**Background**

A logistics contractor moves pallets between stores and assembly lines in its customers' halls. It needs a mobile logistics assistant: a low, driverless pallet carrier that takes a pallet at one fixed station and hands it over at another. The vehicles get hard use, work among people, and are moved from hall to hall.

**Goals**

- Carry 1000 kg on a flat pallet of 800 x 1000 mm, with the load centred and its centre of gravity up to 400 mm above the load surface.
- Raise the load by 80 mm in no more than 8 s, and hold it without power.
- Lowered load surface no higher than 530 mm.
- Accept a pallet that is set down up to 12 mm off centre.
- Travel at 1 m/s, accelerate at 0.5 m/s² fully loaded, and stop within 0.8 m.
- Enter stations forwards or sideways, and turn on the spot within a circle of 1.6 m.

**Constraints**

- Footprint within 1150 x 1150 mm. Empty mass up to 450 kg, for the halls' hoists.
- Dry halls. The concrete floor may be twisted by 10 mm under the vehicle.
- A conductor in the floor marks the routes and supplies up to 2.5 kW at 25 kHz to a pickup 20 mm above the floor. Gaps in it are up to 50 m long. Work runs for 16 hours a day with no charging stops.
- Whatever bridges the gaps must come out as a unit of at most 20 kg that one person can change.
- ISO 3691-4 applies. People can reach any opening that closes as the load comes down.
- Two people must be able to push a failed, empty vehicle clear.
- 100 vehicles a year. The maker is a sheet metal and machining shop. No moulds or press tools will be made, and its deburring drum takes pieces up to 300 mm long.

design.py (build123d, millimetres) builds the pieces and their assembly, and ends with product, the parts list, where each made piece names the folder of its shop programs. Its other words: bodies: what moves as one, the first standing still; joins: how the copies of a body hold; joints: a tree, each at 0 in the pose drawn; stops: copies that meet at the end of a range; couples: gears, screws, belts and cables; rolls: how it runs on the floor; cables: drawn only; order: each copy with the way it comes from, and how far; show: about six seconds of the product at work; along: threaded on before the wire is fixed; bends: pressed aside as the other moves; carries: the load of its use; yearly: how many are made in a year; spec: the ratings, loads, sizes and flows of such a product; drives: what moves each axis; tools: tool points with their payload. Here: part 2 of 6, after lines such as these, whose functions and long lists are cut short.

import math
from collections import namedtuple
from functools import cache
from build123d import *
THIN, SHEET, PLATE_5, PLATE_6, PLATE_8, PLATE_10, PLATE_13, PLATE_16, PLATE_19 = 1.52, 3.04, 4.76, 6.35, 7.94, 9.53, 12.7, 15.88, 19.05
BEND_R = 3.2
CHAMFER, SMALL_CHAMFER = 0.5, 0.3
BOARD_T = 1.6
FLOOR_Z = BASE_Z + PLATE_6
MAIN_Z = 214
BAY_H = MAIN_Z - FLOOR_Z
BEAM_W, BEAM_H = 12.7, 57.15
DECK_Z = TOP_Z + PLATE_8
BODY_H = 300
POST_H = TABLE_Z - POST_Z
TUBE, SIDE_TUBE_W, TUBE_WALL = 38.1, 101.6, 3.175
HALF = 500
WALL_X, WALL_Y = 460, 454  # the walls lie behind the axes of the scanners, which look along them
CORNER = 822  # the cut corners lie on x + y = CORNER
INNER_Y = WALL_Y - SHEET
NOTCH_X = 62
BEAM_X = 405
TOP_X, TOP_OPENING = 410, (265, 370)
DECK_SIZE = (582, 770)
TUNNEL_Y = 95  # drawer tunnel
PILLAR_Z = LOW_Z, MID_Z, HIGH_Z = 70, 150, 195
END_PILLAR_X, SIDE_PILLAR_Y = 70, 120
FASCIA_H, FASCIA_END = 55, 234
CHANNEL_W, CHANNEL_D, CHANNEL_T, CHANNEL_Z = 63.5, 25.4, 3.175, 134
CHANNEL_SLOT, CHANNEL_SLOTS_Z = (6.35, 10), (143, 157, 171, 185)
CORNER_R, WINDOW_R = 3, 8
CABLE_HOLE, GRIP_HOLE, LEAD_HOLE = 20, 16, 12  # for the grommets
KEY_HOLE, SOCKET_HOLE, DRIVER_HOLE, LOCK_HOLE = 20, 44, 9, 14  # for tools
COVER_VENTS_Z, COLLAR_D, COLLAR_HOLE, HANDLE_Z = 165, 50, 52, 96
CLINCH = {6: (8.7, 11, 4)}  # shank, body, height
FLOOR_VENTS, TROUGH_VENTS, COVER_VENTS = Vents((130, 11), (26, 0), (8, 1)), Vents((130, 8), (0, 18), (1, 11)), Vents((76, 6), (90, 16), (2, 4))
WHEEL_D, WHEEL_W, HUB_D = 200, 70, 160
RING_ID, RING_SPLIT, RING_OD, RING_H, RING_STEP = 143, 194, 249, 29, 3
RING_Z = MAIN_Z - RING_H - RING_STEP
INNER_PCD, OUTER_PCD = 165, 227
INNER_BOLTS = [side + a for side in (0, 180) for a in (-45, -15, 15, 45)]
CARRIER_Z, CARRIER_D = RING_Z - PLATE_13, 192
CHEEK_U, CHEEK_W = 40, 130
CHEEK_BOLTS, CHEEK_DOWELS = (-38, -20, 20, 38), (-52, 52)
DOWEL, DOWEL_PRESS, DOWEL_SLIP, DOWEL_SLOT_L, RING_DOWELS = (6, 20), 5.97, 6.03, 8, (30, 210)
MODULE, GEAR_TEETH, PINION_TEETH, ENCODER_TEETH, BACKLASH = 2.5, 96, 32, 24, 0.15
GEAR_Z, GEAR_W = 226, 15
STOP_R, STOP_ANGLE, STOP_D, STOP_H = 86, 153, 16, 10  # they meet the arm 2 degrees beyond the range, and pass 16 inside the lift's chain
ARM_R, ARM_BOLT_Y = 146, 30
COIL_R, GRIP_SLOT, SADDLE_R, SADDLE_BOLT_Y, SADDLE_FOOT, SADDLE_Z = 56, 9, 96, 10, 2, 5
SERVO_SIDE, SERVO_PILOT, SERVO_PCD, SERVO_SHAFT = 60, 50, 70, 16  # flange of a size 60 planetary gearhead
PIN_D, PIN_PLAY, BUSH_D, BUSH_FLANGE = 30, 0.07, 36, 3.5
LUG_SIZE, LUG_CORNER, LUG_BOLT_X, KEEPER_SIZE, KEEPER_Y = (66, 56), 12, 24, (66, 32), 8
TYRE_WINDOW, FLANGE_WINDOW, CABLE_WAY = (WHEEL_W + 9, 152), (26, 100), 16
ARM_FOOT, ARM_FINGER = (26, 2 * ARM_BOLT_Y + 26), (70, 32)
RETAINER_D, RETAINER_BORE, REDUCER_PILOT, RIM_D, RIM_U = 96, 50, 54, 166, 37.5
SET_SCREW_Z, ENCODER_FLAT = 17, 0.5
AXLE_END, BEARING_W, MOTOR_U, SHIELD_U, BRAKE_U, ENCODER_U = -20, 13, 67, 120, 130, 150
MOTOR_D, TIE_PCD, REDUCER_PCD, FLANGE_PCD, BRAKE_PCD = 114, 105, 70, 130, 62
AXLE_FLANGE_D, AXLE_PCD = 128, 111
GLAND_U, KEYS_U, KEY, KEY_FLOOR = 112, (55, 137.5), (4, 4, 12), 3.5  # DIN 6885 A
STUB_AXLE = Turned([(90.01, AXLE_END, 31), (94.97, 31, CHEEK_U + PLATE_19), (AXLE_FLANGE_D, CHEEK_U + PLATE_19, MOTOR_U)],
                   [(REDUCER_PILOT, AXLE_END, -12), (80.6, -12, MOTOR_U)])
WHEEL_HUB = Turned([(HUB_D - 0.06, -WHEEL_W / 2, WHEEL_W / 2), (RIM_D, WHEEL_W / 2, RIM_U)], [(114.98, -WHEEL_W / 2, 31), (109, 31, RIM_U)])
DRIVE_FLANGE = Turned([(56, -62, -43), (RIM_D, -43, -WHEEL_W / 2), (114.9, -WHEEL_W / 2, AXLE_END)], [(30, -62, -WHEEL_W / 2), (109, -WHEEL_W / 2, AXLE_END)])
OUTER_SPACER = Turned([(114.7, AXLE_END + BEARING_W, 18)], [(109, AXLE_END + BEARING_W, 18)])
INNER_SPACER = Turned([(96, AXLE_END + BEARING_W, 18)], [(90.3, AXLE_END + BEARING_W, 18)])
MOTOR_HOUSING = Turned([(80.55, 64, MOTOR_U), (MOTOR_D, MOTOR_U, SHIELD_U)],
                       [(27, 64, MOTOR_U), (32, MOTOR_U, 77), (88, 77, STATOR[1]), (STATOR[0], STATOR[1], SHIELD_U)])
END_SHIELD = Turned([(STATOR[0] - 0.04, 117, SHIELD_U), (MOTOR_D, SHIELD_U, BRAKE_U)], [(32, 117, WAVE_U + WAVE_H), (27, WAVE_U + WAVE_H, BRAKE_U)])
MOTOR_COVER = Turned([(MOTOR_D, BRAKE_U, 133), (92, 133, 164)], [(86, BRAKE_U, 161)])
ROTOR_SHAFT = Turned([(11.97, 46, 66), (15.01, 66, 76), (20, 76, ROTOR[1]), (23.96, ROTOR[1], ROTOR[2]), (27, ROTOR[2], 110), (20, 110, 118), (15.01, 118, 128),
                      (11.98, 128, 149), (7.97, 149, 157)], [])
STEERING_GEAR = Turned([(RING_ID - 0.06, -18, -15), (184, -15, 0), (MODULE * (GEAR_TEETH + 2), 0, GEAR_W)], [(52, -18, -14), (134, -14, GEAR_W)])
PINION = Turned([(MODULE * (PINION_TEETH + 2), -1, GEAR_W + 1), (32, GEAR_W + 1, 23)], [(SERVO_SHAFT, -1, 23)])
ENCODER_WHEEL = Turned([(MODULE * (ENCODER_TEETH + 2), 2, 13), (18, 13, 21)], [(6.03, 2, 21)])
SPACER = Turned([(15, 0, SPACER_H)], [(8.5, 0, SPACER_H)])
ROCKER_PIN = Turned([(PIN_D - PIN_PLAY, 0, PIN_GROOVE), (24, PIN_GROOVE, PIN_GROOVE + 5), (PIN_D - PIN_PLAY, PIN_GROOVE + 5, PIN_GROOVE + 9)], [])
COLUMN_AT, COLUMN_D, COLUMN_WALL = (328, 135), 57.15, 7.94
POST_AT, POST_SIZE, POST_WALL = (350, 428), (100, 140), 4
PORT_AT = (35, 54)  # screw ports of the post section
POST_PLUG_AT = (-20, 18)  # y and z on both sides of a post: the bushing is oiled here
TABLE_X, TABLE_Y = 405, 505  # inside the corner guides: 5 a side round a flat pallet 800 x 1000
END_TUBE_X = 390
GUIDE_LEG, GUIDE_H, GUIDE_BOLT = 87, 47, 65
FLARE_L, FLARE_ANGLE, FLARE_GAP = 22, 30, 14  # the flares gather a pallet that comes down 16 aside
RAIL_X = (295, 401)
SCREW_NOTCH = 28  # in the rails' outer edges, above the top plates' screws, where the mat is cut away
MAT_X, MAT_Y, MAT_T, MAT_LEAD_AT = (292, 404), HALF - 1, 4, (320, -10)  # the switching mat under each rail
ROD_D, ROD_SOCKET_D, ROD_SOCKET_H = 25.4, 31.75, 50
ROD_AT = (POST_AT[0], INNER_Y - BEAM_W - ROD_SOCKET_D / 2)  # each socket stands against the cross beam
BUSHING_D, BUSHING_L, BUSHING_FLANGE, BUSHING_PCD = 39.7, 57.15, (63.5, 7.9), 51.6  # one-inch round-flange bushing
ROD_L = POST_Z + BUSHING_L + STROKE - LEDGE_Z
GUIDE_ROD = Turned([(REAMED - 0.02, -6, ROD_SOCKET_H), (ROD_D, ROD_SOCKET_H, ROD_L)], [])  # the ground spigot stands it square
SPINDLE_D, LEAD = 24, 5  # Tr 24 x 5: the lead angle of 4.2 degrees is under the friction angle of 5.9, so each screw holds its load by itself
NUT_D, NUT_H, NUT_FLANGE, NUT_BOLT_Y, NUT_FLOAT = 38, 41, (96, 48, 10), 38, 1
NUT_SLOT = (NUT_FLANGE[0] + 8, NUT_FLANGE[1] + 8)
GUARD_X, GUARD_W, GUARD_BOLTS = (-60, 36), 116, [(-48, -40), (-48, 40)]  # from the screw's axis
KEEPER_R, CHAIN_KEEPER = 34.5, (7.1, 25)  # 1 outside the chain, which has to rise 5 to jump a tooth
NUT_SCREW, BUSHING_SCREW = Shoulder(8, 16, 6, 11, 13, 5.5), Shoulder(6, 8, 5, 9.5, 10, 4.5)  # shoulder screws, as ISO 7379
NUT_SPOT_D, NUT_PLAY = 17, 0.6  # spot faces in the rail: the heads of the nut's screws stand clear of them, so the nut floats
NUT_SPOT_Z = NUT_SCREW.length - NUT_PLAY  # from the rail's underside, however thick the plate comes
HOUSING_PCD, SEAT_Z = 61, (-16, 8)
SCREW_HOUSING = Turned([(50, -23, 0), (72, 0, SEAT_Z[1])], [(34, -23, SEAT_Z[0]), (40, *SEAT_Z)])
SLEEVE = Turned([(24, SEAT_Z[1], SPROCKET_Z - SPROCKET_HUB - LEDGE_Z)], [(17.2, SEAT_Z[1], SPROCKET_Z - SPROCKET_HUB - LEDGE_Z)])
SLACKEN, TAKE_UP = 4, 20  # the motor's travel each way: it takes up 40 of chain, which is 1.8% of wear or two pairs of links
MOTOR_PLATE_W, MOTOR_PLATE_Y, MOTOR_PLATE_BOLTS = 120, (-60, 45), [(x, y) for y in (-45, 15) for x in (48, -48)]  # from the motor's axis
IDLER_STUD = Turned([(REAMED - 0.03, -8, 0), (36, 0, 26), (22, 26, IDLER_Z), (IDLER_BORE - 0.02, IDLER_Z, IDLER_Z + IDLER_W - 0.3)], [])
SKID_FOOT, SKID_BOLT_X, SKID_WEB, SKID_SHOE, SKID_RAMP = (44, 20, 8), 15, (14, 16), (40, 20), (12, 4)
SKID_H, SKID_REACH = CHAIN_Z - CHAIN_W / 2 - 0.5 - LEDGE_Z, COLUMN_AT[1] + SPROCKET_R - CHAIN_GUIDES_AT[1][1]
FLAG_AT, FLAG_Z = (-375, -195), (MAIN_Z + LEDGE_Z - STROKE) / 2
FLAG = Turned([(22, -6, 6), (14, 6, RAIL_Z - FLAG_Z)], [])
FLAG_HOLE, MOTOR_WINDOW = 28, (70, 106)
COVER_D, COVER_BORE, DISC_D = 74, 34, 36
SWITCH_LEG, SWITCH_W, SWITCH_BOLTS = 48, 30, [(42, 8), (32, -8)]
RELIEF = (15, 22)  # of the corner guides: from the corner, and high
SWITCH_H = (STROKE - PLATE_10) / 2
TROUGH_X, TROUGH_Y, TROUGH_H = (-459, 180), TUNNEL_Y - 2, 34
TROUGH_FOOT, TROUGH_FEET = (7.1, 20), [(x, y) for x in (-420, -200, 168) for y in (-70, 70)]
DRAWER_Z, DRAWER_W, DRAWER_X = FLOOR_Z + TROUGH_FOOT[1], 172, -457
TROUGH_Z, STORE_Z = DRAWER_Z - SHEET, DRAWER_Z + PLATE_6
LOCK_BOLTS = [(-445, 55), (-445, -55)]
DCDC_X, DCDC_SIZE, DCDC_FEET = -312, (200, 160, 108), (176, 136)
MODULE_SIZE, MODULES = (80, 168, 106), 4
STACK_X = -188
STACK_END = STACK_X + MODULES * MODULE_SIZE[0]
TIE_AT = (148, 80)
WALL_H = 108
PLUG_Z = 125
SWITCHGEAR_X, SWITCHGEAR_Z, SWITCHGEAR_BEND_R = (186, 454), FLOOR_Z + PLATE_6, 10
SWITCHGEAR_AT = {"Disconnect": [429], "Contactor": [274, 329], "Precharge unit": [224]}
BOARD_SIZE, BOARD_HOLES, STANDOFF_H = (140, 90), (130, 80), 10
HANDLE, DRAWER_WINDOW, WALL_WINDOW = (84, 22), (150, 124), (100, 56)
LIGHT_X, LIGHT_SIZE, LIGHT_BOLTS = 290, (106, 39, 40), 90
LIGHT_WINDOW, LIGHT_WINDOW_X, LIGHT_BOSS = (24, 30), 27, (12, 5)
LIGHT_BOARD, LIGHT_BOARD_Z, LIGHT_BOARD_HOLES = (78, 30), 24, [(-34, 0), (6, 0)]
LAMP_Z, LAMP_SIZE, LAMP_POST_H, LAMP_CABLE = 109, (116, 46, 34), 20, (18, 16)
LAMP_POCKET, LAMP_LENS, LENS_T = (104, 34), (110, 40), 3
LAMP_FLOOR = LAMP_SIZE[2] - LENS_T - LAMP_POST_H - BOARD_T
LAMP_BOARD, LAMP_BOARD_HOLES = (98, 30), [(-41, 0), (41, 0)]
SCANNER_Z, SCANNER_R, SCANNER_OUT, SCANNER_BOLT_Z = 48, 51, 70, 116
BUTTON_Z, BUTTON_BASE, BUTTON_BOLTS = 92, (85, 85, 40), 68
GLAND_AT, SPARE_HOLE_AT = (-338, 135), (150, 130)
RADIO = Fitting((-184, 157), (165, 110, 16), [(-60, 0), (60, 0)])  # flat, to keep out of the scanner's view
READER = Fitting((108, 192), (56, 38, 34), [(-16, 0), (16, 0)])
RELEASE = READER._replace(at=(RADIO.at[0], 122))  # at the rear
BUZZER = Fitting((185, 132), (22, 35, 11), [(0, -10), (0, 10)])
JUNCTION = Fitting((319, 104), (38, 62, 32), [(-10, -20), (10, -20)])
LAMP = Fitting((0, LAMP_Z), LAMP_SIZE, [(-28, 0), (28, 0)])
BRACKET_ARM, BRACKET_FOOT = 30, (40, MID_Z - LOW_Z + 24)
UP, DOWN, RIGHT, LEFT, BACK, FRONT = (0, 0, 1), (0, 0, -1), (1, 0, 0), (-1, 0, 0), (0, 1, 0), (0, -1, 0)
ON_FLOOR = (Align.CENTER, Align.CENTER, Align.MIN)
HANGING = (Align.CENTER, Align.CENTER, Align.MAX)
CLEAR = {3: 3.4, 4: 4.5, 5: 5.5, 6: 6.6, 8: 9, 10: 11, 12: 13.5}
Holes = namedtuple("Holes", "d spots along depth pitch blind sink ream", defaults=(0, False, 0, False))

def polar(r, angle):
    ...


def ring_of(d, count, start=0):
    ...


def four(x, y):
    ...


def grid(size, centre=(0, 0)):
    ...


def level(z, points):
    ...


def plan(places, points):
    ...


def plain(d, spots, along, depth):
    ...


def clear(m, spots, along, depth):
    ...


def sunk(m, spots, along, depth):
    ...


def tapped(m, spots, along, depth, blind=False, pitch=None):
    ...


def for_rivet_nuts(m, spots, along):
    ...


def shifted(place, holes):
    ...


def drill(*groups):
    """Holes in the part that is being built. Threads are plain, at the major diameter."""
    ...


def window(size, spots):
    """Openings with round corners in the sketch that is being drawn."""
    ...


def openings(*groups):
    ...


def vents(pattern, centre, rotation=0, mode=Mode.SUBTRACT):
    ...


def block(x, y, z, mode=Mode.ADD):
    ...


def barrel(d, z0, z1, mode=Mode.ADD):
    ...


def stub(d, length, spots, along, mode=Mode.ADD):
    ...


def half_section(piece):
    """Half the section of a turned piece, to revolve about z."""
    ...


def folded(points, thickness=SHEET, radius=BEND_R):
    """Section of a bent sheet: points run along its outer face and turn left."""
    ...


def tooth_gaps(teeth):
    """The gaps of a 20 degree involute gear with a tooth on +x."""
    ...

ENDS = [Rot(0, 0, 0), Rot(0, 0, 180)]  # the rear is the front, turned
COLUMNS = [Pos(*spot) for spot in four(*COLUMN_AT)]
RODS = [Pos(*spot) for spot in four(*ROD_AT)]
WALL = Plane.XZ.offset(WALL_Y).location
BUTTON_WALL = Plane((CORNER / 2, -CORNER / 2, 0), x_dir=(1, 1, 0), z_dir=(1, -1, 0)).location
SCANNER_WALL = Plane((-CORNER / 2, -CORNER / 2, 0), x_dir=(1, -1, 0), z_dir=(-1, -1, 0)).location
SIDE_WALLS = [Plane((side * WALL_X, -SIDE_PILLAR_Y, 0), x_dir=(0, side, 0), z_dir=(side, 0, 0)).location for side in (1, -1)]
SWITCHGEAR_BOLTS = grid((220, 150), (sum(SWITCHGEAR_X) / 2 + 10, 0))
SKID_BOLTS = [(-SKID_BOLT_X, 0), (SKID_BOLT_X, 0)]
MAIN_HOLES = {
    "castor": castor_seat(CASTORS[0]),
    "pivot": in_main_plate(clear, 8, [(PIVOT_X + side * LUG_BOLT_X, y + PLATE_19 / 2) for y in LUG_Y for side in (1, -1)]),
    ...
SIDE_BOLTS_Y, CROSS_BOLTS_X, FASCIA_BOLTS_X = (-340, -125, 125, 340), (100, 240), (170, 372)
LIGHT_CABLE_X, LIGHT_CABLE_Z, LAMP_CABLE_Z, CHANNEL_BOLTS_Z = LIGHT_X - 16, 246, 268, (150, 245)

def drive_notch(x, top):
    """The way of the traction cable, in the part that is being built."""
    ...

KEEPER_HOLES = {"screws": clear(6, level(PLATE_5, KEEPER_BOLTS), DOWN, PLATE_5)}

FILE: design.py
@cache
def make_keeper_plate():
    with BuildPart() as keeper:
        with BuildSketch():
            with Locations((0, KEEPER_Y)):
                RectangleRounded(*KEEPER_SIZE, CORNER_R)
            SlotCenterPoint((0, -PIN_D / 2), (0, 0), ROCKER_PIN.outside[1][0] + 0.4, mode=Mode.SUBTRACT)
        extrude(amount=PLATE_5)
        drill(*KEEPER_HOLES.values())
    return keeper.part


# ================================================================ panels and deck
def in_wall(wall, kind, m, points):
    return shifted(wall, kind(m, level(0, points), DOWN, SHEET))


def bolts_of(fitting):
    return [(fitting.at[0] + x, fitting.at[1] + y) for x, y in fitting.bolts]


PANEL_LINE = [(-WALL_X, -TUNNEL_Y), (-WALL_X, WALL_X - CORNER), (WALL_Y - CORNER, -WALL_Y), (CORNER - WALL_Y, -WALL_Y), (WALL_X, WALL_X - CORNER),
              (WALL_X, -TUNNEL_Y)]
PANEL_Z = (FLOOR_Z + 0.5, MAIN_Z - 0.5)
JUNCTION_CABLE, BUTTON_CABLE = (JUNCTION.at[0], JUNCTION.at[1] + 14), (24, BUTTON_Z)
PANEL_HOLES = {
    "front": in_wall(WALL, clear, 6, [(side * END_PILLAR_X, z) for side in (1, -1) for z in (MID_Z, HIGH_Z)]),
    "button corner": in_wall(BUTTON_WALL, clear, 6, [(0, MID_Z)]),
    "scanner corner": in_wall(SCANNER_WALL, clear, 6, [(0, LOW_Z), (0, MID_Z)]),
    "right": in_wall(SIDE_WALLS[0], clear, 6, [(0, z) for z in PILLAR_Z]),
    "left": in_wall(SIDE_WALLS[1], clear, 6, [(0, z) for z in PILLAR_Z]),
    "fittings": in_wall(WALL, clear, 4, [spot for fitting in (LAMP, JUNCTION, RADIO, READER, BUZZER, RELEASE) for spot in bolts_of(fitting)]),
    "button": in_wall(BUTTON_WALL, clear, 4, grid((BUTTON_BOLTS, BUTTON_BOLTS), (0, BUTTON_Z))),
    "channel foot": in_wall(WALL, plain, CLINCH[6][0], [(0, CHANNEL_BOLTS_Z[0])]),
    "channel head": in_wall(WALL, clear, 6, [(0, CHANNEL_BOLTS_Z[1])]),
    "gland": in_wall(WALL, plain, 16.5, [GLAND_AT]),
    "cables": in_wall(WALL, plain, LEAD_HOLE, [JUNCTION_CABLE, RELEASE.at, SPARE_HOLE_AT, (LAMP_CABLE[0], LAMP_CABLE_Z)]),
    "button cable": in_wall(BUTTON_WALL, plain, LEAD_HOLE, [BUTTON_CABLE])}


@cache
def make_end_panel():
    with BuildPart() as panel:
        with BuildSketch(Plane.XY.offset(PANEL_Z[0])):
            add(folded(PANEL_LINE))
        extrude(amount=PANEL_Z[1] - PANEL_Z[0])
        block((3 - NOTCH_X, NOTCH_X - 3), (-WALL_Y, -INNER_Y), (PANEL_Z[1], DECK_Z - 1))
        drill(*PANEL_HOLES.values())
    return panel.part


SIDE_COVER_HOLES = {"screws": clear(6, level(SHEET, [(side * SIDE_PILLAR_Y, z) for side in (1, -1) for z in (LOW_Z, HIGH_Z)]), DOWN, SHEET),
                    "relief": plain(14, level(SHEET, [(side * SIDE_PILLAR_Y, MID_Z) for side in (1, -1)]), DOWN, SHEET)}


@cache
def make_side_cover():
    with BuildPart() as cover:
        with BuildSketch():
            with Locations((0, sum(PANEL_Z) / 2)):
                RectangleRounded(2 * (SIDE_PILLAR_Y + 16), BAY_H - 4, CORNER_R)
            vents(COVER_VENTS, (0, COVER_VENTS_Z))
            openings((COLLAR_HOLE, [(0, HANDLE_Z)]))  # shut by the collar of the disconnect on the right, by a plug on the left
        extrude(amount=SHEET)
        drill(*SIDE_COVER_HOLES.values())
    return cover.part


FASCIA_LINE = [(NOTCH_X + 2, -WALL_Y), (BEAM_X + SHEET, -WALL_Y), (BEAM_X + SHEET, -FASCIA_END)]
FASCIA_HOLES = {"screws": clear(5, [(x, -WALL_Y, 0) for x in FASCIA_BOLTS_X], BACK, SHEET),
                "light": plain(18, [(LIGHT_CABLE_X, -WALL_Y, 0)], BACK, SHEET)}


@cache
def make_fascia():
    with BuildPart() as fascia:
        extrude(folded(FASCIA_LINE), amount=FASCIA_H / 2, both=True)
        drive_notch(BEAM_X, BEAM_H / 2)
        drill(*FASCIA_HOLES.values())
    return fascia.part


DECK_BOLTS = [(TOP_OPENING[0] + 12, y) for y in (-330, -80, 80, 330)]
TOP_HOLES = {"frame": sunk(5, level(PLATE_8, [(BEAM_X - BEAM_W / 2, y)
                                              for y in SIDE_BOLTS_Y] + [(x, side * (INNER_Y - BEAM_W / 2)) for side in (1, -1) for x in CROSS_BOLTS_X]), DOWN,
                           PLATE_8),
             "deck": tapped(5, level(PLATE_8, DECK_BOLTS), DOWN, PLATE_8),
             "guards": sunk(5, level(PLATE_8, plan(COLUMNS[:2], GUARD_BOLTS)), DOWN, PLATE_8),  # under the deck
             "mat": plain(LEAD_HOLE, [(*MAT_LEAD_AT, 0)], UP, PLATE_8),
             "lights": plain(DRIVER_HOLE, [(x, y, PLATE_8) for x, y, _ in MAIN_HOLES["light"].spots if x > 0], DOWN, PLATE_8)}


@cache
def make_top_plate():
    with BuildPart() as plate:
        with BuildSketch():
            with Locations(((NOTCH_X + 2 + TOP_X) / 2, 0)):
                RectangleRounded(TOP_X - NOTCH_X - 2, 2 * HALF, CORNER_R)
            RectangleRounded(2 * TOP_OPENING[0], 2 * TOP_OPENING[1], 20, mode=Mode.SUBTRACT)
            with Locations(*COLUMNS[:2]):
                SlotOverall(*NUT_SLOT, rotation=90, mode=Mode.SUBTRACT)
            openings((ROD_D + 2, RODS[:2]), (FLAG_HOLE, plan(ENDS[1:], [FLAG_AT])))
        extrude(amount=PLATE_8)
        drill(*TOP_HOLES.values())
    return plate.part


DECK_HOLES = {"screws": sunk(5, level(PLATE_5, plan(ENDS, DECK_BOLTS)), DOWN, PLATE_5)}


@cache
def make_deck():
    with BuildPart() as deck:
        with BuildSketch():
            RectangleRounded(*DECK_SIZE, 6)
            RectangleRounded(2 * (NOTCH_X + 6), 2 * (WALL_Y - 0.5), CORNER_R)
        extrude(amount=PLATE_5)
        drill(*DECK_HOLES.values())
    return deck.part


CHANNEL_HOLES = {"screws": clear(6, [(z, 0, CHANNEL_T) for z in CHANNEL_BOLTS_Z], DOWN, CHANNEL_T),
                 "cable": plain(LEAD_HOLE, [(LAMP_CABLE_Z, -LAMP_CABLE[0], CHANNEL_T)], DOWN, CHANNEL_T)}


@cache
def make_cable_channel():
    with BuildPart() as channel:
        with BuildSketch(Plane.YZ.offset(CHANNEL_Z)):
            Rectangle(CHANNEL_W, CHANNEL_D, align=(Align.CENTER, Align.MIN))
            with Locations((0, CHANNEL_T)):
                Rectangle(CHANNEL_W - 2 * CHANNEL_T, CHANNEL_D, align=(Align.CENTER, Align.MIN), mode=Mode.SUBTRACT)
        extrude(amount=BODY_H - CHANNEL_Z)
        with Locations(*[(z, 0, CHANNEL_D) for z in CHANNEL_SLOTS_Z]):
            Box(CHANNEL_SLOT[0], CHANNEL_W, CHANNEL_SLOT[1], align=HANGING, mode=Mode.SUBTRACT)
        drill(*CHANNEL_HOLES.values())
    return channel.part


CHANNEL_COVER_HOLES = {"screws": clear(6, [(0, z, THIN) for z in CHANNEL_BOLTS_Z], DOWN, THIN)}


@cache
def make_channel_cover():
    with BuildPart() as cover:
        with BuildSketch(), Locations((0, (CHANNEL_Z + BODY_H) / 2)):
            RectangleRounded(CHANNEL_W - 2 * CHANNEL_T - 1.5, BODY_H - CHANNEL_Z, 2)
        extrude(amount=THIN)
        drill(*CHANNEL_COVER_HOLES.values())
    return cover.part


BRACKET_X = SCANNER_R + 0.3 + SHEET  # room for the coat and the bends
BRACKET_LINE = [(BRACKET_X, -8), (BRACKET_X, SCANNER_OUT), (-BRACKET_X, SCANNER_OUT), (-BRACKET_X, -8)]
SCANNER_BOLTS_Y = (6, 32)
BRACKET_HOLES = {"wall": clear(6, [(0, SCANNER_OUT - SHEET, z) for z in (LOW_Z, MID_Z)], BACK, SHEET),
                 "right": clear(5, [(BRACKET_X, y, SCANNER_BOLT_Z) for y in SCANNER_BOLTS_Y], LEFT, SHEET),
                 "left": clear(5, [(-BRACKET_X, y, SCANNER_BOLT_Z) for y in SCANNER_BOLTS_Y], RIGHT, SHEET)}


@cache
def make_scanner_bracket():
    with BuildPart() as bracket:
        with BuildSketch(Plane.XY.offset(SCANNER_BOLT_Z)):
            add(folded(BRACKET_LINE))
        extrude(amount=BRACKET_ARM / 2, both=True)
        with Locations((0, SCANNER_OUT - SHEET / 2, (LOW_Z + MID_Z) / 2)):
            Box(BRACKET_FOOT[0], SHEET, BRACKET_FOOT[1])
        drill(*BRACKET_HOLES.values())
    return bracket.part


# ================================================================ steered drive
CHEEK_TOP = CARRIER_Z - WHEEL_D / 2
CHEEK_BORE = 95
TIE_BOLTS = ring_of(TIE_PCD, 6, 30)
# The dowels stand in the inner ring and in the cheek. Of each pair, one enters a reamed hole of the carrier plate and locates it; the other enters a slot
# that points at the first, and only clocks it.
DOWEL_PAIRS = [[polar(INNER_PCD / 2, a) for a in RING_DOWELS], [(CHEEK_U + PLATE_19 / 2, y) for y in CHEEK_DOWELS]]
DOWEL_SLOTS = [Plane((*slot, 0), x_dir=Vector(slot) - Vector(hole), z_dir=UP).location for hole, slot in DOWEL_PAIRS]
CARRIER_HOLES = {"ring": tapped(8, level(PLATE_13, [polar(INNER_PCD / 2, a) for a in INNER_BOLTS]), DOWN, PLATE_13),
                 "cheek": clear(10, level(PLATE_13, [(CHEEK_U + PLATE_19 / 2, y) for y in CHEEK_BOLTS]), DOWN, PLATE_13),
                 "dowels": Holes(DOWEL_SLIP, level(PLATE_13, [hole for hole, _ in DOWEL_PAIRS]), DOWN, PLATE_13, ream=True)}


@cache
def make_carrier_plate():
    with BuildPart() as plate:
        with BuildSketch():
            Circle(CARRIER_D / 2)
            window(TYRE_WINDOW, [(0, 0)])
            window(FLANGE_WINDOW, [(-TYRE_WINDOW[0] / 2, 0)])
            Rectangle(CARRIER_D, CABLE_WAY, align=(Align.MIN, Align.CENTER), mode=Mode.SUBTRACT)
            with Locations(*DOWEL_SLOTS):
                SlotOverall(DOWEL_SLOT_L, DOWEL_SLIP, mode=Mode.SUBTRACT)
        extrude(amount=PLATE_13)
        drill(*CARRIER_HOLES.values())
    return plate.part


CHEEK_HOLES = {"ties": tapped(5, level(PLATE_19, TIE_BOLTS), DOWN, 10, blind=True),
               "top": tapped(10, [(-CHEEK_TOP, y, PLATE_19 / 2) for y in CHEEK_BOLTS], RIGHT, 15, blind=True),
               "axle": tapped(6, level(PLATE_19, ring_of(AXLE_PCD, 6)), DOWN, PLATE_19),
               "dowels": Holes(DOWEL_PRESS, [(-CHEEK_TOP, y, PLATE_19 / 2) for y in CHEEK_DOWELS], RIGHT, DOWEL[1] / 2 + 2, blind=True, ream=True)}


@cache
def make_cheek():
    with BuildPart() as cheek:
        with BuildSketch():
            Circle(CHEEK_W / 2)
            Rectangle(CHEEK_TOP, CHEEK_W, align=(Align.MAX, Align.CENTER))
            Circle(CHEEK_BORE / 2, mode=Mode.SUBTRACT)
        extrude(amount=PLATE_19)
        chamfer(cheek.edges().filter_by(GeomType.CIRCLE).group_by(Axis.Z)[-1].sort_by(SortBy.RADIUS)[0], CHAMFER)
        drill(*CHEEK_HOLES.values())
    return cheek.part


STUB_AXLE_HOLES = {"reducer": clear(6, level(AXLE_END, ring_of(REDUCER_PCD, 4, 45)), UP, 8),
                   "cheek": sunk(6, level(MOTOR_U, ring_of(AXLE_PCD, 6)), DOWN, MOTOR_U - CHEEK_U - PLATE_19),
                   "ties": clear(5, level(MOTOR_U, TIE_BOLTS), DOWN, MOTOR_U - CHEEK_U - PLATE_19)}


@cache
def make_stub_axle():
    with BuildPart() as axle:
        revolve(half_section(STUB_AXLE), Axis.Z)
        drill(*STUB_AXLE_HOLES.values())
    return axle.part


RETAINER_HOLES = {"screws": clear(6, level(0, ring_of(REDUCER_PCD, 4, 45)), UP, PLATE_5)}


@cache
def make_bearing_retainer():
    with BuildPart() as retainer:
        with BuildSketch():
            Circle(RETAINER_D / 2)
            Circle(RETAINER_BORE / 2, mode=Mode.SUBTRACT)
        extrude(amount=PLATE_5)
        drill(*RETAINER_HOLES.values())
    return retainer.part


HUB_HOLES = {"flange": tapped(6, level(-WHEEL_W / 2, ring_of(FLANGE_PCD, 6)), UP, 15, blind=True)}


@cache
def make_wheel_hub():
    with BuildPart() as hub:
        revolve(half_section(WHEEL_HUB), Axis.Z)
        drill(*HUB_HOLES.values())
    return hub.part


Keyway = namedtuple("Keyway", "w to")
WHEEL_KEYWAY, SERVO_KEYWAY, SPINDLE_KEYWAY, ROTOR_KEYWAY = Keyway(8, 18.3), Keyway(5, 10.3), Keyway(5, 10.8), Keyway(4.03, 7.8)  # DIN 6885
FLANGE_HOLES = {"hub": clear(6, level(-43, ring_of(FLANGE_PCD, 6)), UP, 8)}


@cache
def make_drive_flange():
    with BuildPart() as flange:
        revolve(half_section(DRIVE_FLANGE), Axis.Z)
        block((0, WHEEL_KEYWAY.to), (-WHEEL_KEYWAY.w / 2, WHEEL_KEYWAY.w / 2), DRIVE_FLANGE.inside[0][1:], Mode.SUBTRACT)
        drill(*FLANGE_HOLES.values())
    return flange.part


@cache
def make_outer_spacer():
    with BuildPart() as spacer:
        revolve(half_section(OUTER_SPACER), Axis.Z)
    return spacer.part


@cache
def make_inner_spacer():
    with BuildPart() as spacer:
        revolve(half_section(INNER_SPACER), Axis.Z)
    return spacer.part


MOTOR_HOUSING_HOLES = {"ties": clear(5, level(SHIELD_U, TIE_BOLTS), DOWN, SHIELD_U - MOTOR_U),
                       "gland": tapped(12, [(-MOTOR_D / 2, 0, GLAND_U)], RIGHT, 11, pitch=1.5)}


@cache
def make_motor_housing():
    with BuildPart() as housing:
        revolve(half_section(MOTOR_HOUSING), Axis.Z)
        drill(*MOTOR_HOUSING_HOLES.values())
    return housing.part


LEAD_R = 39.5
SHIELD_HOLES = {"ties": clear(5, level(BRAKE_U, TIE_BOLTS), DOWN, BRAKE_U - SHIELD_U),
                "brake": tapped(4, level(BRAKE_U, ring_of(BRAKE_PCD, 3)), DOWN, 13),
                "leads": plain(8, [(-LEAD_R, 0, BRAKE_U)], DOWN, 13)}


@cache
def make_end_shield():
    with BuildPart() as shield:
        revolve(half_section(END_SHIELD), Axis.Z)
        drill(*SHIELD_HOLES.values())
    return shield.part


MOTOR_COVER_HOLES = {"ties": clear(5, level(BRAKE_U, TIE_BOLTS), UP, 3)}


@cache
def make_motor_cover():
    with BuildPart() as cover:
        revolve(half_section(MOTOR_COVER), Axis.Z)
        drill(*MOTOR_COVER_HOLES.values())
    return cover.part


KEYSEAT_L = KEY[2] + 0.2


@cache
def make_rotor_shaft():
    with BuildPart() as shaft:
        revolve(half_section(ROTOR_SHAFT), Axis.Z)
        with BuildSketch(Plane.YZ.offset(KEY_FLOOR)), Locations(*[(0, u) for u in KEYS_U]):  # for the reducer and the brake
            SlotOverall(KEYSEAT_L, KEY[0], rotation=90)
        extrude(amount=KEY[1], mode=Mode.SUBTRACT)
    return shaft.part


GEAR_HOLES = {"ring": sunk(8, level(GEAR_W, [polar(INNER_PCD / 2, a) for a in INNER_BOLTS]), DOWN, GEAR_Z + GEAR_W - RING_Z - RING_H),
              "stops": tapped(8, level(GEAR_W, [polar(STOP_R, side * STOP_ANGLE) for side in (1, -1)]), DOWN, 13, blind=True),
              "cable": plain(GRIP_HOLE, [(COIL_R, 0, STEERING_GEAR.inside[0][1])], UP, 4)}  # in the web that keeps the cable off the tyre


@cache
def make_steering_gear():
    with BuildPart() as gear:
        revolve(half_section(STEERING_GEAR), Axis.Z)
        drill(*GEAR_HOLES.values())
        # The motor's plug passes the middle of the web, and the cable then slides along this slot into its grip
        block((0, COIL_R), (-GRIP_SLOT / 2, GRIP_SLOT / 2), STEERING_GEAR.inside[0][1:], Mode.SUBTRACT)
        extrude(tooth_gaps(GEAR_TEETH), amount=2 * GEAR_W, mode=Mode.SUBTRACT)
    return gear.part


@cache
def make_pinion():
    with BuildPart() as pinion:
        revolve(half_section(PINION), Axis.Z)
        block((0, SERVO_KEYWAY.to), (-SERVO_KEYWAY.w / 2, SERVO_KEYWAY.w / 2), PINION.inside[0][1:], Mode.SUBTRACT)
        extrude(tooth_gaps(PINION_TEETH), amount=2 * GEAR_W, mode=Mode.SUBTRACT)
    return pinion.part


ENCODER_WHEEL_HOLES = {"set screw": tapped(3, [(ENCODER_WHEEL.outside[1][0] / 2, 0, SET_SCREW_Z)], LEFT, 6.5)}


@cache
def make_encoder_wheel():
    with BuildPart() as wheel:
        revolve(half_section(ENCODER_WHEEL), Axis.Z)
        drill(*ENCODER_WHEEL_HOLES.values())
        extrude(tooth_gaps(ENCODER_TEETH), amount=2 * GEAR_W, mode=Mode.SUBTRACT)
    return wheel.part


ARM_HOLES = {"screws": clear(8, level(PLATE_6, [(0, -ARM_BOLT_Y), (0, ARM_BOLT_Y)]), DOWN, PLATE_6),
             "saddle": tapped(4, level(PLATE_6, [(SADDLE_R - ARM_R, side * SADDLE_BOLT_Y) for side in (-1, 1)]), DOWN, PLATE_6)}


@cache
def make_stop_arm():
    with BuildPart() as arm:
        with BuildSketch():
            RectangleRounded(*ARM_FOOT, CORNER_R)
            RectangleRounded(*ARM_FINGER, CORNER_R, align=(Align.MAX, Align.CENTER))
        extrude(amount=PLATE_6)
        drill(*ARM_HOLES.values())
    return arm.part


@cache
def make_spacer():
    with BuildPart() as spacer:
        revolve(half_section(SPACER), Axis.Z)
    return spacer.part


# ================================================================ lift
HOUSING_HOLES = {"screws": clear(5, level(SEAT_Z[1], ring_of(HOUSING_PCD, 4, 45)), DOWN, SEAT_Z[1])}


@cache
def make_screw_housing():
    with BuildPart() as housing:
        revolve(half_section(SCREW_HOUSING), Axis.Z)
        drill(*HOUSING_HOLES.values())
    return housing.part


HOUSING_COVER_HOLES = {"screws": clear(5, level(PLATE_5, ring_of(HOUSING_PCD, 4, 45)), DOWN, PLATE_5)}


@cache
def make_housing_cover():
    with BuildPart() as cover:
        with BuildSketch():
            Circle(COVER_D / 2)
            Circle(COVER_BORE / 2, mode=Mode.SUBTRACT)
        extrude(amount=PLATE_5)
        drill(*HOUSING_COVER_HOLES.values())
    return cover.part


@cache
def make_spindle_sleeve():
    with BuildPart() as sleeve:
        revolve(half_section(SLEEVE), Axis.Z)
    return sleeve.part


MOTOR_PLATE_HOLES = {"gearhead": sunk(5, level(PLATE_6, ring_of(SERVO_PCD, 4, 45)), DOWN, PLATE_6)}


@cache
def make_motor_plate():
    with BuildPart() as plate:
        with BuildSketch():
            with Locations((0, sum(MOTOR_PLATE_Y) / 2)):
                RectangleRounded(MOTOR_PLATE_W, MOTOR_PLATE_Y[1] - MOTOR_PLATE_Y[0], WINDOW_R)
            Circle(SERVO_PILOT / 2 + 0.15, mode=Mode.SUBTRACT)
            with Locations(*[(x, y + (TAKE_UP - SLACKEN) / 2) for x, y in MOTOR_PLATE_BOLTS]):  # slots to tension the chain
                SlotCenterToCenter(TAKE_UP + SLACKEN, CLEAR[8], rotation=90, mode=Mode.SUBTRACT)
        extrude(amount=PLATE_6)
        drill(*MOTOR_PLATE_HOLES.values())
    return plate.part


STUD_HOLES = {"foot": tapped(12, [(0, 0, IDLER_STUD.outside[0][1])], UP, 22, blind=True),
              "head": tapped(5, [(0, 0, IDLER_STUD.outside[-1][2])], DOWN, 12, blind=True)}


@cache
def make_idler_stud():
    with BuildPart() as stud:
        revolve(half_section(IDLER_STUD), Axis.Z)
        drill(*STUD_HOLES.values())
    return stud.part


SKID_HOLES = {"screws": clear(5, level(SKID_FOOT[2], SKID_BOLTS), DOWN, SKID_FOOT[2])}


@cache
def make_chain_guide():
    """It stands on the main plate and reaches over the rocker or the drive plate; the chain lies on its shoe."""
    (web, under), (length, width), (ramp, drop) = SKID_WEB, SKID_SHOE, SKID_RAMP
    heel, toe = -SKID_FOOT[1] / 2, SKID_FOOT[1] / 2
    with BuildPart() as guide:
        with BuildSketch():
            RectangleRounded(*SKID_FOOT[:2], CORNER_R)
        extrude(amount=SKID_FOOT[2])
        with BuildSketch(Plane.YZ):
            Polygon((heel, 0), (toe, 0), (toe, under / 2), (toe + under / 2, under), (SKID_REACH, under), (SKID_REACH, SKID_H - drop), (toe, SKID_H - drop),
                    (heel, SKID_FOOT[2]), align=None)
        extrude(amount=web / 2, both=True)
        with BuildSketch(Plane.XZ.offset(-SKID_REACH)):
            flank = [(length / 2, SKID_H - 2 * drop), (length / 2, SKID_H - drop), (length / 2 - ramp, SKID_H)]
            Polygon(*flank, *[(-x, z) for x, z in flank[::-1]], align=None)
        extrude(amount=width / 2, both=True)
        drill(*SKID_HOLES.values())
    return guide.part


GUARD_HOLES = {"screws": tapped(5, level(PLATE_5, GUARD_BOLTS), DOWN, PLATE_5),
               "keeper": plain(CHAIN_KEEPER[0], [(*polar(KEEPER_R, 45), PLATE_5)], DOWN, PLATE_5)}

@cache
def make_screw_guard():
    """It shuts the nut's slot toward the sprocket and the chain. Turned over, it fits the opposite hand."""
    with BuildPart() as guard:
        with BuildSketch():
            with Locations((sum(GUARD_X) / 2, 0)):
                RectangleRounded(GUARD_X[1] - GUARD_X[0], GUARD_W, WINDOW_R)
            Circle(SPINDLE_D / 2 + 1.5, mode=Mode.SUBTRACT)
        extrude(amount=PLATE_5)
        drill(*GUARD_HOLES.values())
    return guard.part


ROD_HOLES = {"foot": tapped(10, [(0, 0, GUIDE_ROD.outside[0][1])], UP, 21, blind=True), "head": tapped(8, [(0, 0, ROD_L)], DOWN, 16, blind=True)}


@cache
def make_guide_rod():
    with BuildPart() as rod:
        for step in GUIDE_ROD.outside:
            barrel(*step)
        rims = rod.edges().filter_by(GeomType.CIRCLE).sort_by(Axis.Z)
        chamfer([rims[0], rims[-1]], CHAMFER)
        drill(*ROD_HOLES.values())
    return rod.part


@cache
def make_stop_disc():
    with BuildPart() as disc:
        with BuildSketch():
            Circle(DISC_D / 2)
            Circle(CLEAR[8] / 2, mode=Mode.SUBTRACT)
        extrude(amount=PLATE_6)
    return disc.part


FLAG_HOLES = {"head": tapped(6, [(0, 0, FLAG.outside[-1][2])], DOWN, 13, blind=True)}


@cache
def make_limit_flag():
    with BuildPart() as flag:
        revolve(half_section(FLAG), Axis.Z)
        drill(*FLAG_HOLES.values())
    return flag.part


SWITCH_LINE = [(0, SWITCH_H + 11), (0, 0), (SWITCH_LEG, 0)]
SWITCH_BRACKET_HOLES = {"switch": plain(12.5, [(0, SWITCH_H, 0)], RIGHT, SHEET), "screws": clear(5, [(x, SHEET, z) for x, z in SWITCH_BOLTS], FRONT, SHEET)}


@cache
def make_switch_bracket():
    with BuildPart() as bracket:
        extrude(folded(SWITCH_LINE), amount=SWITCH_W / 2, both=True)
        drill(*SWITCH_BRACKET_HOLES.values())
    return bracket.part


END_TIE, SIDE_TIE = (POST_AT[0] - PORT_AT[0], POST_AT[1] + PORT_AT[1]), (POST_AT[0] + PORT_AT[0], POST_AT[1] - PORT_AT[1])
NUT_BOLTS = [(0, -NUT_BOLT_Y), (0, NUT_BOLT_Y)]
RAIL_HOLES = {
    "nuts": plain(NUT_SCREW.d + 2 * NUT_FLOAT, level(PLATE_16, plan(COLUMNS[:2], NUT_BOLTS)), DOWN, PLATE_16),
    "bushings": tapped(BUSHING_SCREW.m, level(PLATE_16, plan(RODS[:2], ring_of(BUSHING_PCD, 4))), DOWN, PLATE_16),
    "ties": tapped(10, level(PLATE_16, four(*END_TIE)[:2] + four(*SIDE_TIE)[:2]), DOWN, PLATE_16),
    "flag": sunk(6, [(-FLAG_AT[0], -FLAG_AT[1], PLATE_16)], DOWN, PLATE_16)}
RAIL_SPOT_FACES = plain(NUT_SPOT_D, RAIL_HOLES["nuts"].spots, DOWN, PLATE_16 - NUT_SPOT_Z)


@cache
def make_lift_rail():
    with BuildPart() as rail:
        with BuildSketch():
            with Locations((sum(RAIL_X) / 2, 0)):
                RectangleRounded(RAIL_X[1] - RAIL_X[0], 2 * POST_AT[1] + POST_SIZE[1], CORNER_R)
            openings((NUT_D + 2 * NUT_FLOAT + 0.3, COLUMNS[:2]), (FLAG_HOLE, RODS[:2]))
            for x, y, _ in TOP_HOLES["frame"].spots[:len(SIDE_BOLTS_Y)]:
                SlotCenterPoint((HALF, y), (x, y), SCREW_NOTCH, mode=Mode.SUBTRACT)
        extrude(amount=PLATE_16)
        drill(*RAIL_HOLES.values(), RAIL_SPOT_FACES)
    return rail.part


POST_GROOVES, POST_GROOVE, PORT_D = (-35, 0, 35), (8, 1.5), 10.6
POST_HOLES = {name: plain(LEAD_HOLE, [(side * POST_SIZE[0] / 2, *POST_PLUG_AT)], along, POST_WALL) for name, side, along in (("right", 1, LEFT), ("left", -1, RIGHT))}


@cache
def make_post():
    with BuildPart() as post:
        with BuildSketch() as section:
            RectangleRounded(*POST_SIZE, CORNER_R)
            Rectangle(POST_SIZE[0] - 2 * POST_WALL, POST_SIZE[1] - 2 * POST_WALL, mode=Mode.SUBTRACT)
            for x, y in four(*PORT_AT):  # screw ports on webs
                with Locations((x, y)):
                    Circle(PORT_D / 2 + POST_WALL)
                    with Locations((math.copysign(8, x), 0)):
                        Rectangle(10, POST_WALL)
                    with Locations((0, math.copysign(9, y))):
                        Rectangle(POST_WALL, 10)
                    Circle(PORT_D / 2, mode=Mode.SUBTRACT)
            with Locations(*[(side * POST_SIZE[0] / 2, y) for side in (1, -1) for y in POST_GROOVES]):
                Rectangle(2 * POST_GROOVE[1], POST_GROOVE[0], mode=Mode.SUBTRACT)
        extrude(amount=POST_H)
        drill(*POST_HOLES.values())
    return post.part


@cache
def make_column():
    with BuildPart() as column:
        with BuildSketch():
            Circle(COLUMN_D / 2)
            Circle(COLUMN_D / 2 - COLUMN_WALL, mode=Mode.SUBTRACT)
        extrude(amount=POST_H)
    return column.part


TUBE_R = 4.5
SIDE_TUBE_X, END_TUBE_Y = TABLE_X - SIDE_TUBE_W / 2, TABLE_Y - TUBE / 2
SIDE_TUBE_L, CROSS_TUBE_L = 2 * (TABLE_Y - TUBE), 2 * (TABLE_X - SIDE_TUBE_W)
TABLE_BOLTS_Y = (-300, 0, 300)


def tube_section(width, plane):
    with BuildSketch(plane) as section:
        RectangleRounded(width, TUBE, TUBE_R)
        RectangleRounded(width - 2 * TUBE_WALL, TUBE - 2 * TUBE_WALL, TUBE_R - TUBE_WALL, mode=Mode.SUBTRACT)
    return section.sketch


def tie_holes(spots):
    """A tie screw bears on the lower wall; its head and the key pass the upper one."""
    return {"access": plain(19, level(TUBE / 2, spots), DOWN, TUBE_WALL), "ties": clear(10, level(-TUBE / 2, spots), UP, TUBE_WALL)}


SIDE_TUBE_HOLES = {
    **tie_holes([(SIDE_TIE[0] - SIDE_TUBE_X, side * SIDE_TIE[1]) for side in (1, -1)]),
    "rods": plain(DISC_D + 4, level(-TUBE / 2, [(ROD_AT[0] - SIDE_TUBE_X, side * ROD_AT[1]) for side in (1, -1)]), UP, TUBE_WALL),
    "top": for_rivet_nuts(5, level(TUBE / 2, [(0, y) for y in TABLE_BOLTS_Y]), DOWN),
    "guides": for_rivet_nuts(6, [(SIDE_TUBE_W / 2, side * (TABLE_Y - GUIDE_BOLT), 0) for side in (1, -1)], LEFT)}
END_TUBE_HOLES = {
    **tie_holes([(side * END_TIE[0], END_TUBE_Y - END_TIE[1]) for side in (1, -1)]),
    "top": for_rivet_nuts(5, [(0, 0, TUBE / 2)], DOWN),
    "guides": for_rivet_nuts(6, [(side * (TABLE_X - GUIDE_BOLT), -TUBE / 2, 0) for side in (1, -1)], BACK)}
CROSS_TUBE_HOLES = {"vent": plain(6, [(0, 0, -TUBE / 2)], UP, TUBE_WALL)}


@cache
def make_side_tube():
    with BuildPart() as tube:
        extrude(tube_section(SIDE_TUBE_W, Plane.XZ), amount=SIDE_TUBE_L / 2, both=True)
        drill(*SIDE_TUBE_HOLES.values())
    return tube.part


@cache
def make_end_tube():
    with BuildPart() as tube:
        extrude(tube_section(TUBE, Plane.YZ), amount=END_TUBE_X, both=True)
        drill(*END_TUBE_HOLES.values())
    return tube.part


@cache
def make_cross_tube():
    with BuildPart() as tube:
        extrude(tube_section(TUBE, Plane.YZ), amount=CROSS_TUBE_L / 2, both=True)
        drill(*CROSS_TUBE_HOLES.values())
    return tube.part


TABLE_TOP_HOLES = {"screws": sunk(5, level(PLATE_5, plan(ENDS, [(SIDE_TUBE_X, y) for y in TABLE_BOLTS_Y] + [(0, -END_TUBE_Y)])), DOWN, PLATE_5)}


@cache
def make_table_top():
    with BuildPart() as top:
        with BuildSketch():
            RectangleRounded(2 * (TABLE_X - 6), 2 * (TABLE_Y - 7), 6)
        extrude(amount=PLATE_5)
        drill(*TABLE_TOP_HOLES.values())
    return top.part


GUIDE_LINE = [(SHEET - GUIDE_LEG, -SHEET), (SHEET, -SHEET), (SHEET, GUIDE_LEG - SHEET)]
GUIDE_HOLES = {"end": clear(6, [(-GUIDE_BOLT, -SHEET, TUBE / 2)], BACK, SHEET), "side": clear(6, [(SHEET, GUIDE_BOLT, TUBE / 2)], LEFT, SHEET)}


@cache
def make_corner_guide():
    with BuildPart() as guide:
        extrude(folded(GUIDE_LINE), amount=GUIDE_H)
        knee, (rise, out) = GUIDE_H + 2, polar(FLARE_L, FLARE_ANGLE)
        for plane in (Plane.YZ.offset(SHEET - GUIDE_LEG), Plane((0, FLARE_GAP, 0), x_dir=LEFT, z_dir=BACK)):
            with BuildSketch(plane):
                add(folded([(0, GUIDE_H - 2), (0, knee), (-out, knee + rise)]))
            extrude(amount=GUIDE_LEG - SHEET - FLARE_GAP)
        low, high = (TUBE - RELIEF[1]) / 2, (TUBE + RELIEF[1]) / 2
        for plane, side in ((Plane.XZ, -1), (Plane.YZ, 1)):  # bend relief
            with BuildSketch(plane):
                Polygon(*[(side * RELIEF[0], TUBE / 2), (side * BEND_R, high), (-side * 4, high), (-side * 4, low), (side * BEND_R, low)][::side], align=None)
            extrude(amount=4, both=True, mode=Mode.SUBTRACT)
        drill(*GUIDE_HOLES.values())
    return guide.part


# ================================================================ energy drawer and switchgear
TROUGH_LINE = [(-TROUGH_Y, TROUGH_H), (-TROUGH_Y, 0), (TROUGH_Y, 0), (TROUGH_Y, TROUGH_H)]
TROUGH_HOLES = {"feet": plain(TROUGH_FOOT[0], [(y, SHEET, x) for x, y in TROUGH_FEET], FRONT, SHEET),
                "lock": plain(CLINCH[6][0], [(y, 0, x) for x, y in LOCK_BOLTS], BACK, SHEET)}


@cache
def make_trough():
    with BuildPart() as trough:
        with BuildSketch(Plane.XY.offset(TROUGH_X[0])):
            add(folded(TROUGH_LINE))
        extrude(amount=TROUGH_X[1] - TROUGH_X[0])
        with BuildSketch(Plane.XZ):
            vents(TROUGH_VENTS, (0, DCDC_X), mode=Mode.ADD)
            with Locations((0, TROUGH_X[0])):  # room for the fingers under the drawer's handle
                RectangleRounded(HANDLE[0], 4 * HANDLE[1], WINDOW_R)
        extrude(amount=-SHEET, mode=Mode.SUBTRACT)
        drill(*TROUGH_HOLES.values())
    return trough.part


WALL_BOLTS_Y = (-50, 50)
DRAWER_HOLES = {"lock": clear(6, level(PLATE_6, LOCK_BOLTS), DOWN, PLATE_6),
                "converter": sunk(5, level(0, grid(DCDC_FEET, (DCDC_X, 0))), UP, PLATE_6),
                "walls": sunk(5, level(0, [(x, y) for x in (STACK_X - PLATE_10 / 2, STACK_END + PLATE_10 / 2) for y in WALL_BOLTS_Y]), UP, PLATE_6)}


@cache
def make_drawer_base():
    with BuildPart() as base:
        with BuildSketch() as outline:
            with Locations((DRAWER_X, 0)):
                Rectangle(STACK_END + PLATE_10 + 7 - DRAWER_X, DRAWER_W, align=(Align.MIN, Align.CENTER))
            chamfer(outline.vertices().group_by(Axis.X)[0], 16)
            chamfer(outline.vertices().group_by(Axis.X)[-1], 5)  # lead-in
            with Locations((DRAWER_X + HANDLE[1], 0)):
                SlotOverall(*HANDLE, rotation=90, mode=Mode.SUBTRACT)
            window(DRAWER_WINDOW, [(DCDC_X, 0)])
        extrude(amount=PLATE_6)
        drill(*DRAWER_HOLES.values())
    return base.part


TIE_RODS = grid(TIE_AT, (0, MODULE_SIZE[2] / 2))
PLUG_BOLTS = [(side * 38, PLUG_Z - STORE_Z) for side in (1, -1)]
WALL_FEET = tapped(5, [(y, 0, PLATE_10 / 2) for y in WALL_BOLTS_Y], BACK, 13, blind=True)
MIDDLE_WALL_HOLES = {"feet": WALL_FEET, "ties": clear(6, level(PLATE_10, TIE_RODS), DOWN, PLATE_10)}
END_WALL_HOLES = {**MIDDLE_WALL_HOLES, "plug": tapped(4, level(PLATE_10, PLUG_BOLTS), DOWN, PLATE_10)}


def drawer_wall_outline():
    with BuildSketch() as outline:
        Rectangle(DRAWER_W, WALL_H, align=(Align.CENTER, Align.MIN))
        fillet(outline.vertices().group_by(Axis.Y)[-1], WINDOW_R)
    return outline.sketch


@cache
def make_middle_wall():
    with BuildPart() as wall:
        with BuildSketch():
            add(drawer_wall_outline())
            window(WALL_WINDOW, [(0, WALL_H / 2)])
        extrude(amount=PLATE_10)
        drill(*MIDDLE_WALL_HOLES.values())
    return wall.part


@cache
def make_end_wall():
    with BuildPart() as wall:
        extrude(drawer_wall_outline(), amount=PLATE_10)
        drill(*END_WALL_HOLES.values())
    return wall.part


SWITCHGEAR_LINE = [(SWITCHGEAR_X[0], PLUG_Z + 25 - FLOOR_Z), (SWITCHGEAR_X[0], 0), (SWITCHGEAR_X[1], 0)]
SWITCHGEAR_EAR = 46
SWITCHGEAR_HOLES = {
    "frame": tapped(5, [(x, 0, -y) for x, y in SWITCHGEAR_BOLTS], BACK, PLATE_6),
    "devices": tapped(4, [(x, PLATE_6, side * SWITCHGEAR_EAR) for spots in SWITCHGEAR_AT.values() for x in spots for side in (1, -1)], FRONT, PLATE_6),
    "socket": clear(4, [(SWITCHGEAR_X[0] + PLATE_6, PLUG_Z - FLOOR_Z, y) for y, _ in PLUG_BOLTS], LEFT, PLATE_6),
    "cable": plain(24, [(SWITCHGEAR_X[0] + PLATE_6, PLUG_Z - FLOOR_Z, 0)], LEFT, PLATE_6)}


@cache
def make_switchgear_plate():
    with BuildPart() as plate:
        extrude(folded(SWITCHGEAR_LINE, PLATE_6, SWITCHGEAR_BEND_R), amount=DRAWER_W / 2 + 2, both=True)
        drill(*SWITCHGEAR_HOLES.values())
    return plate.part


# ================================================================ lights and boards
LIGHT_WALL, LIGHT_FRONT = 2.5, 4.5
LIGHT_LENS = (LIGHT_WINDOW[0] + 4, LIGHT_WINDOW[1] + 4)


@cache
def make_light_housing():
    length, height, depth = LIGHT_SIZE
    with BuildPart() as housing:
        Box(*LIGHT_SIZE, align=ON_FLOOR)
        fillet(housing.edges().filter_by(Axis.Y).group_by(Axis.Z)[-1], 3)
        stub(LIGHT_BOSS[0], length + 2 * LIGHT_BOSS[1], [(-length / 2 - LIGHT_BOSS[1], 0, depth - LIGHT_BOSS[0])], RIGHT)  # a boss on each end
        Box(length - 2 * LIGHT_WALL, height - 2 * LIGHT_WALL, depth - LIGHT_FRONT, align=ON_FLOOR, mode=Mode.SUBTRACT)
        bolts = [(side * LIGHT_BOLTS / 2, -height / 2, depth / 2) for side in (1, -1)]
        stub(9, height, bolts, BACK)
        stub(8, depth - LIGHT_FRONT - LIGHT_BOARD_Z, level(LIGHT_BOARD_Z, LIGHT_BOARD_HOLES), UP)
        with BuildSketch(Plane.XY.offset(depth)), Locations((LIGHT_WINDOW_X, 0)):
            RectangleRounded(*LIGHT_WINDOW, 2)
        extrude(amount=-LIGHT_FRONT, mode=Mode.SUBTRACT)
        with BuildSketch(Plane.XY.offset(depth)), Locations((LIGHT_WINDOW_X, 0)):
            RectangleRounded(LIGHT_LENS[0] + 0.5, LIGHT_LENS[1] + 0.5, 3)
        extrude(amount=-LENS_T, mode=Mode.SUBTRACT)
        drill(clear(4, bolts, BACK, height), plain(2.3, level(LIGHT_BOARD_Z, LIGHT_BOARD_HOLES), UP, 10))
    return housing.part


@cache
def make_light_lens():
    with BuildPart() as lens:
        with BuildSketch():
            RectangleRounded(*LIGHT_LENS, 3)
        extrude(amount=LENS_T)
    return lens.part


@cache
def make_light_board():
    with BuildPart() as board:
        with BuildSketch():
            RectangleRounded(*LIGHT_BOARD, 2)
            with Locations(*LIGHT_BOARD_HOLES):
                Circle(1.6, mode=Mode.SUBTRACT)
        extrude(amount=BOARD_T)
    return board.part


LAMP_HOLES = {"panel": tapped(4, level(LAMP_FLOOR, LAMP.bolts), DOWN, LAMP_FLOOR), "board": tapped(3, level(LAMP_FLOOR, LAMP_BOARD_HOLES), DOWN, LAMP_FLOOR),
              "cable": plain(LEAD_HOLE, [(LAMP_CABLE[0], LAMP_SIZE[1] / 2, LAMP_CABLE[1])], FRONT, 6)}


@cache
def make_lamp_housing():
    with BuildPart() as housing:
        with BuildSketch():
            SlotOverall(*LAMP_SIZE[:2])
        extrude(amount=LAMP_SIZE[2])
        for size, depth in ((LAMP_POCKET, LAMP_SIZE[2] - LAMP_FLOOR), (LAMP_LENS, LENS_T)):
            with BuildSketch(Plane.XY.offset(LAMP_SIZE[2])):
                SlotOverall(*size)
            extrude(amount=-depth, mode=Mode.SUBTRACT)
        drill(*LAMP_HOLES.values())
    return housing.part


@cache
def make_lamp_lens():
    with BuildPart() as lens:
        with BuildSketch():
            SlotOverall(LAMP_LENS[0] - 0.4, LAMP_LENS[1] - 0.4)
            openings((CLEAR[3], LAMP_BOARD_HOLES))
        extrude(amount=LENS_T)
    return lens.part


@cache
def make_lamp_board():
    with BuildPart() as board:
        with BuildSketch():
            SlotOverall(*LAMP_BOARD)
            with Locations(*LAMP_BOARD_HOLES):
                Circle(1.6, mode=Mode.SUBTRACT)
        extrude(amount=BOARD_T)
    return board.part


@cache
def make_distribution_board():
    with BuildPart() as board:
        with BuildSketch():
            RectangleRounded(*BOARD_SIZE, 3)
            with Locations(*grid(BOARD_HOLES)):
                Circle(1.6, mode=Mode.SUBTRACT)
        extrude(amount=BOARD_T)
    return board.part


# ================================================================ standard parts
EAR_T = 5.6
CAP, SUNK, BUTTON_HEAD = "ISO4762", "ISO10642", "ISO7380"
HEAD_D = {CAP: {3: 5.5, 4: 7, 5: 8.5, 6: 10, 8: 13, 10: 16, 12: 18}, BUTTON_HEAD: {3: 5.7, 4: 7.6, 5: 9.5, 6: 10.5, 8: 14}}
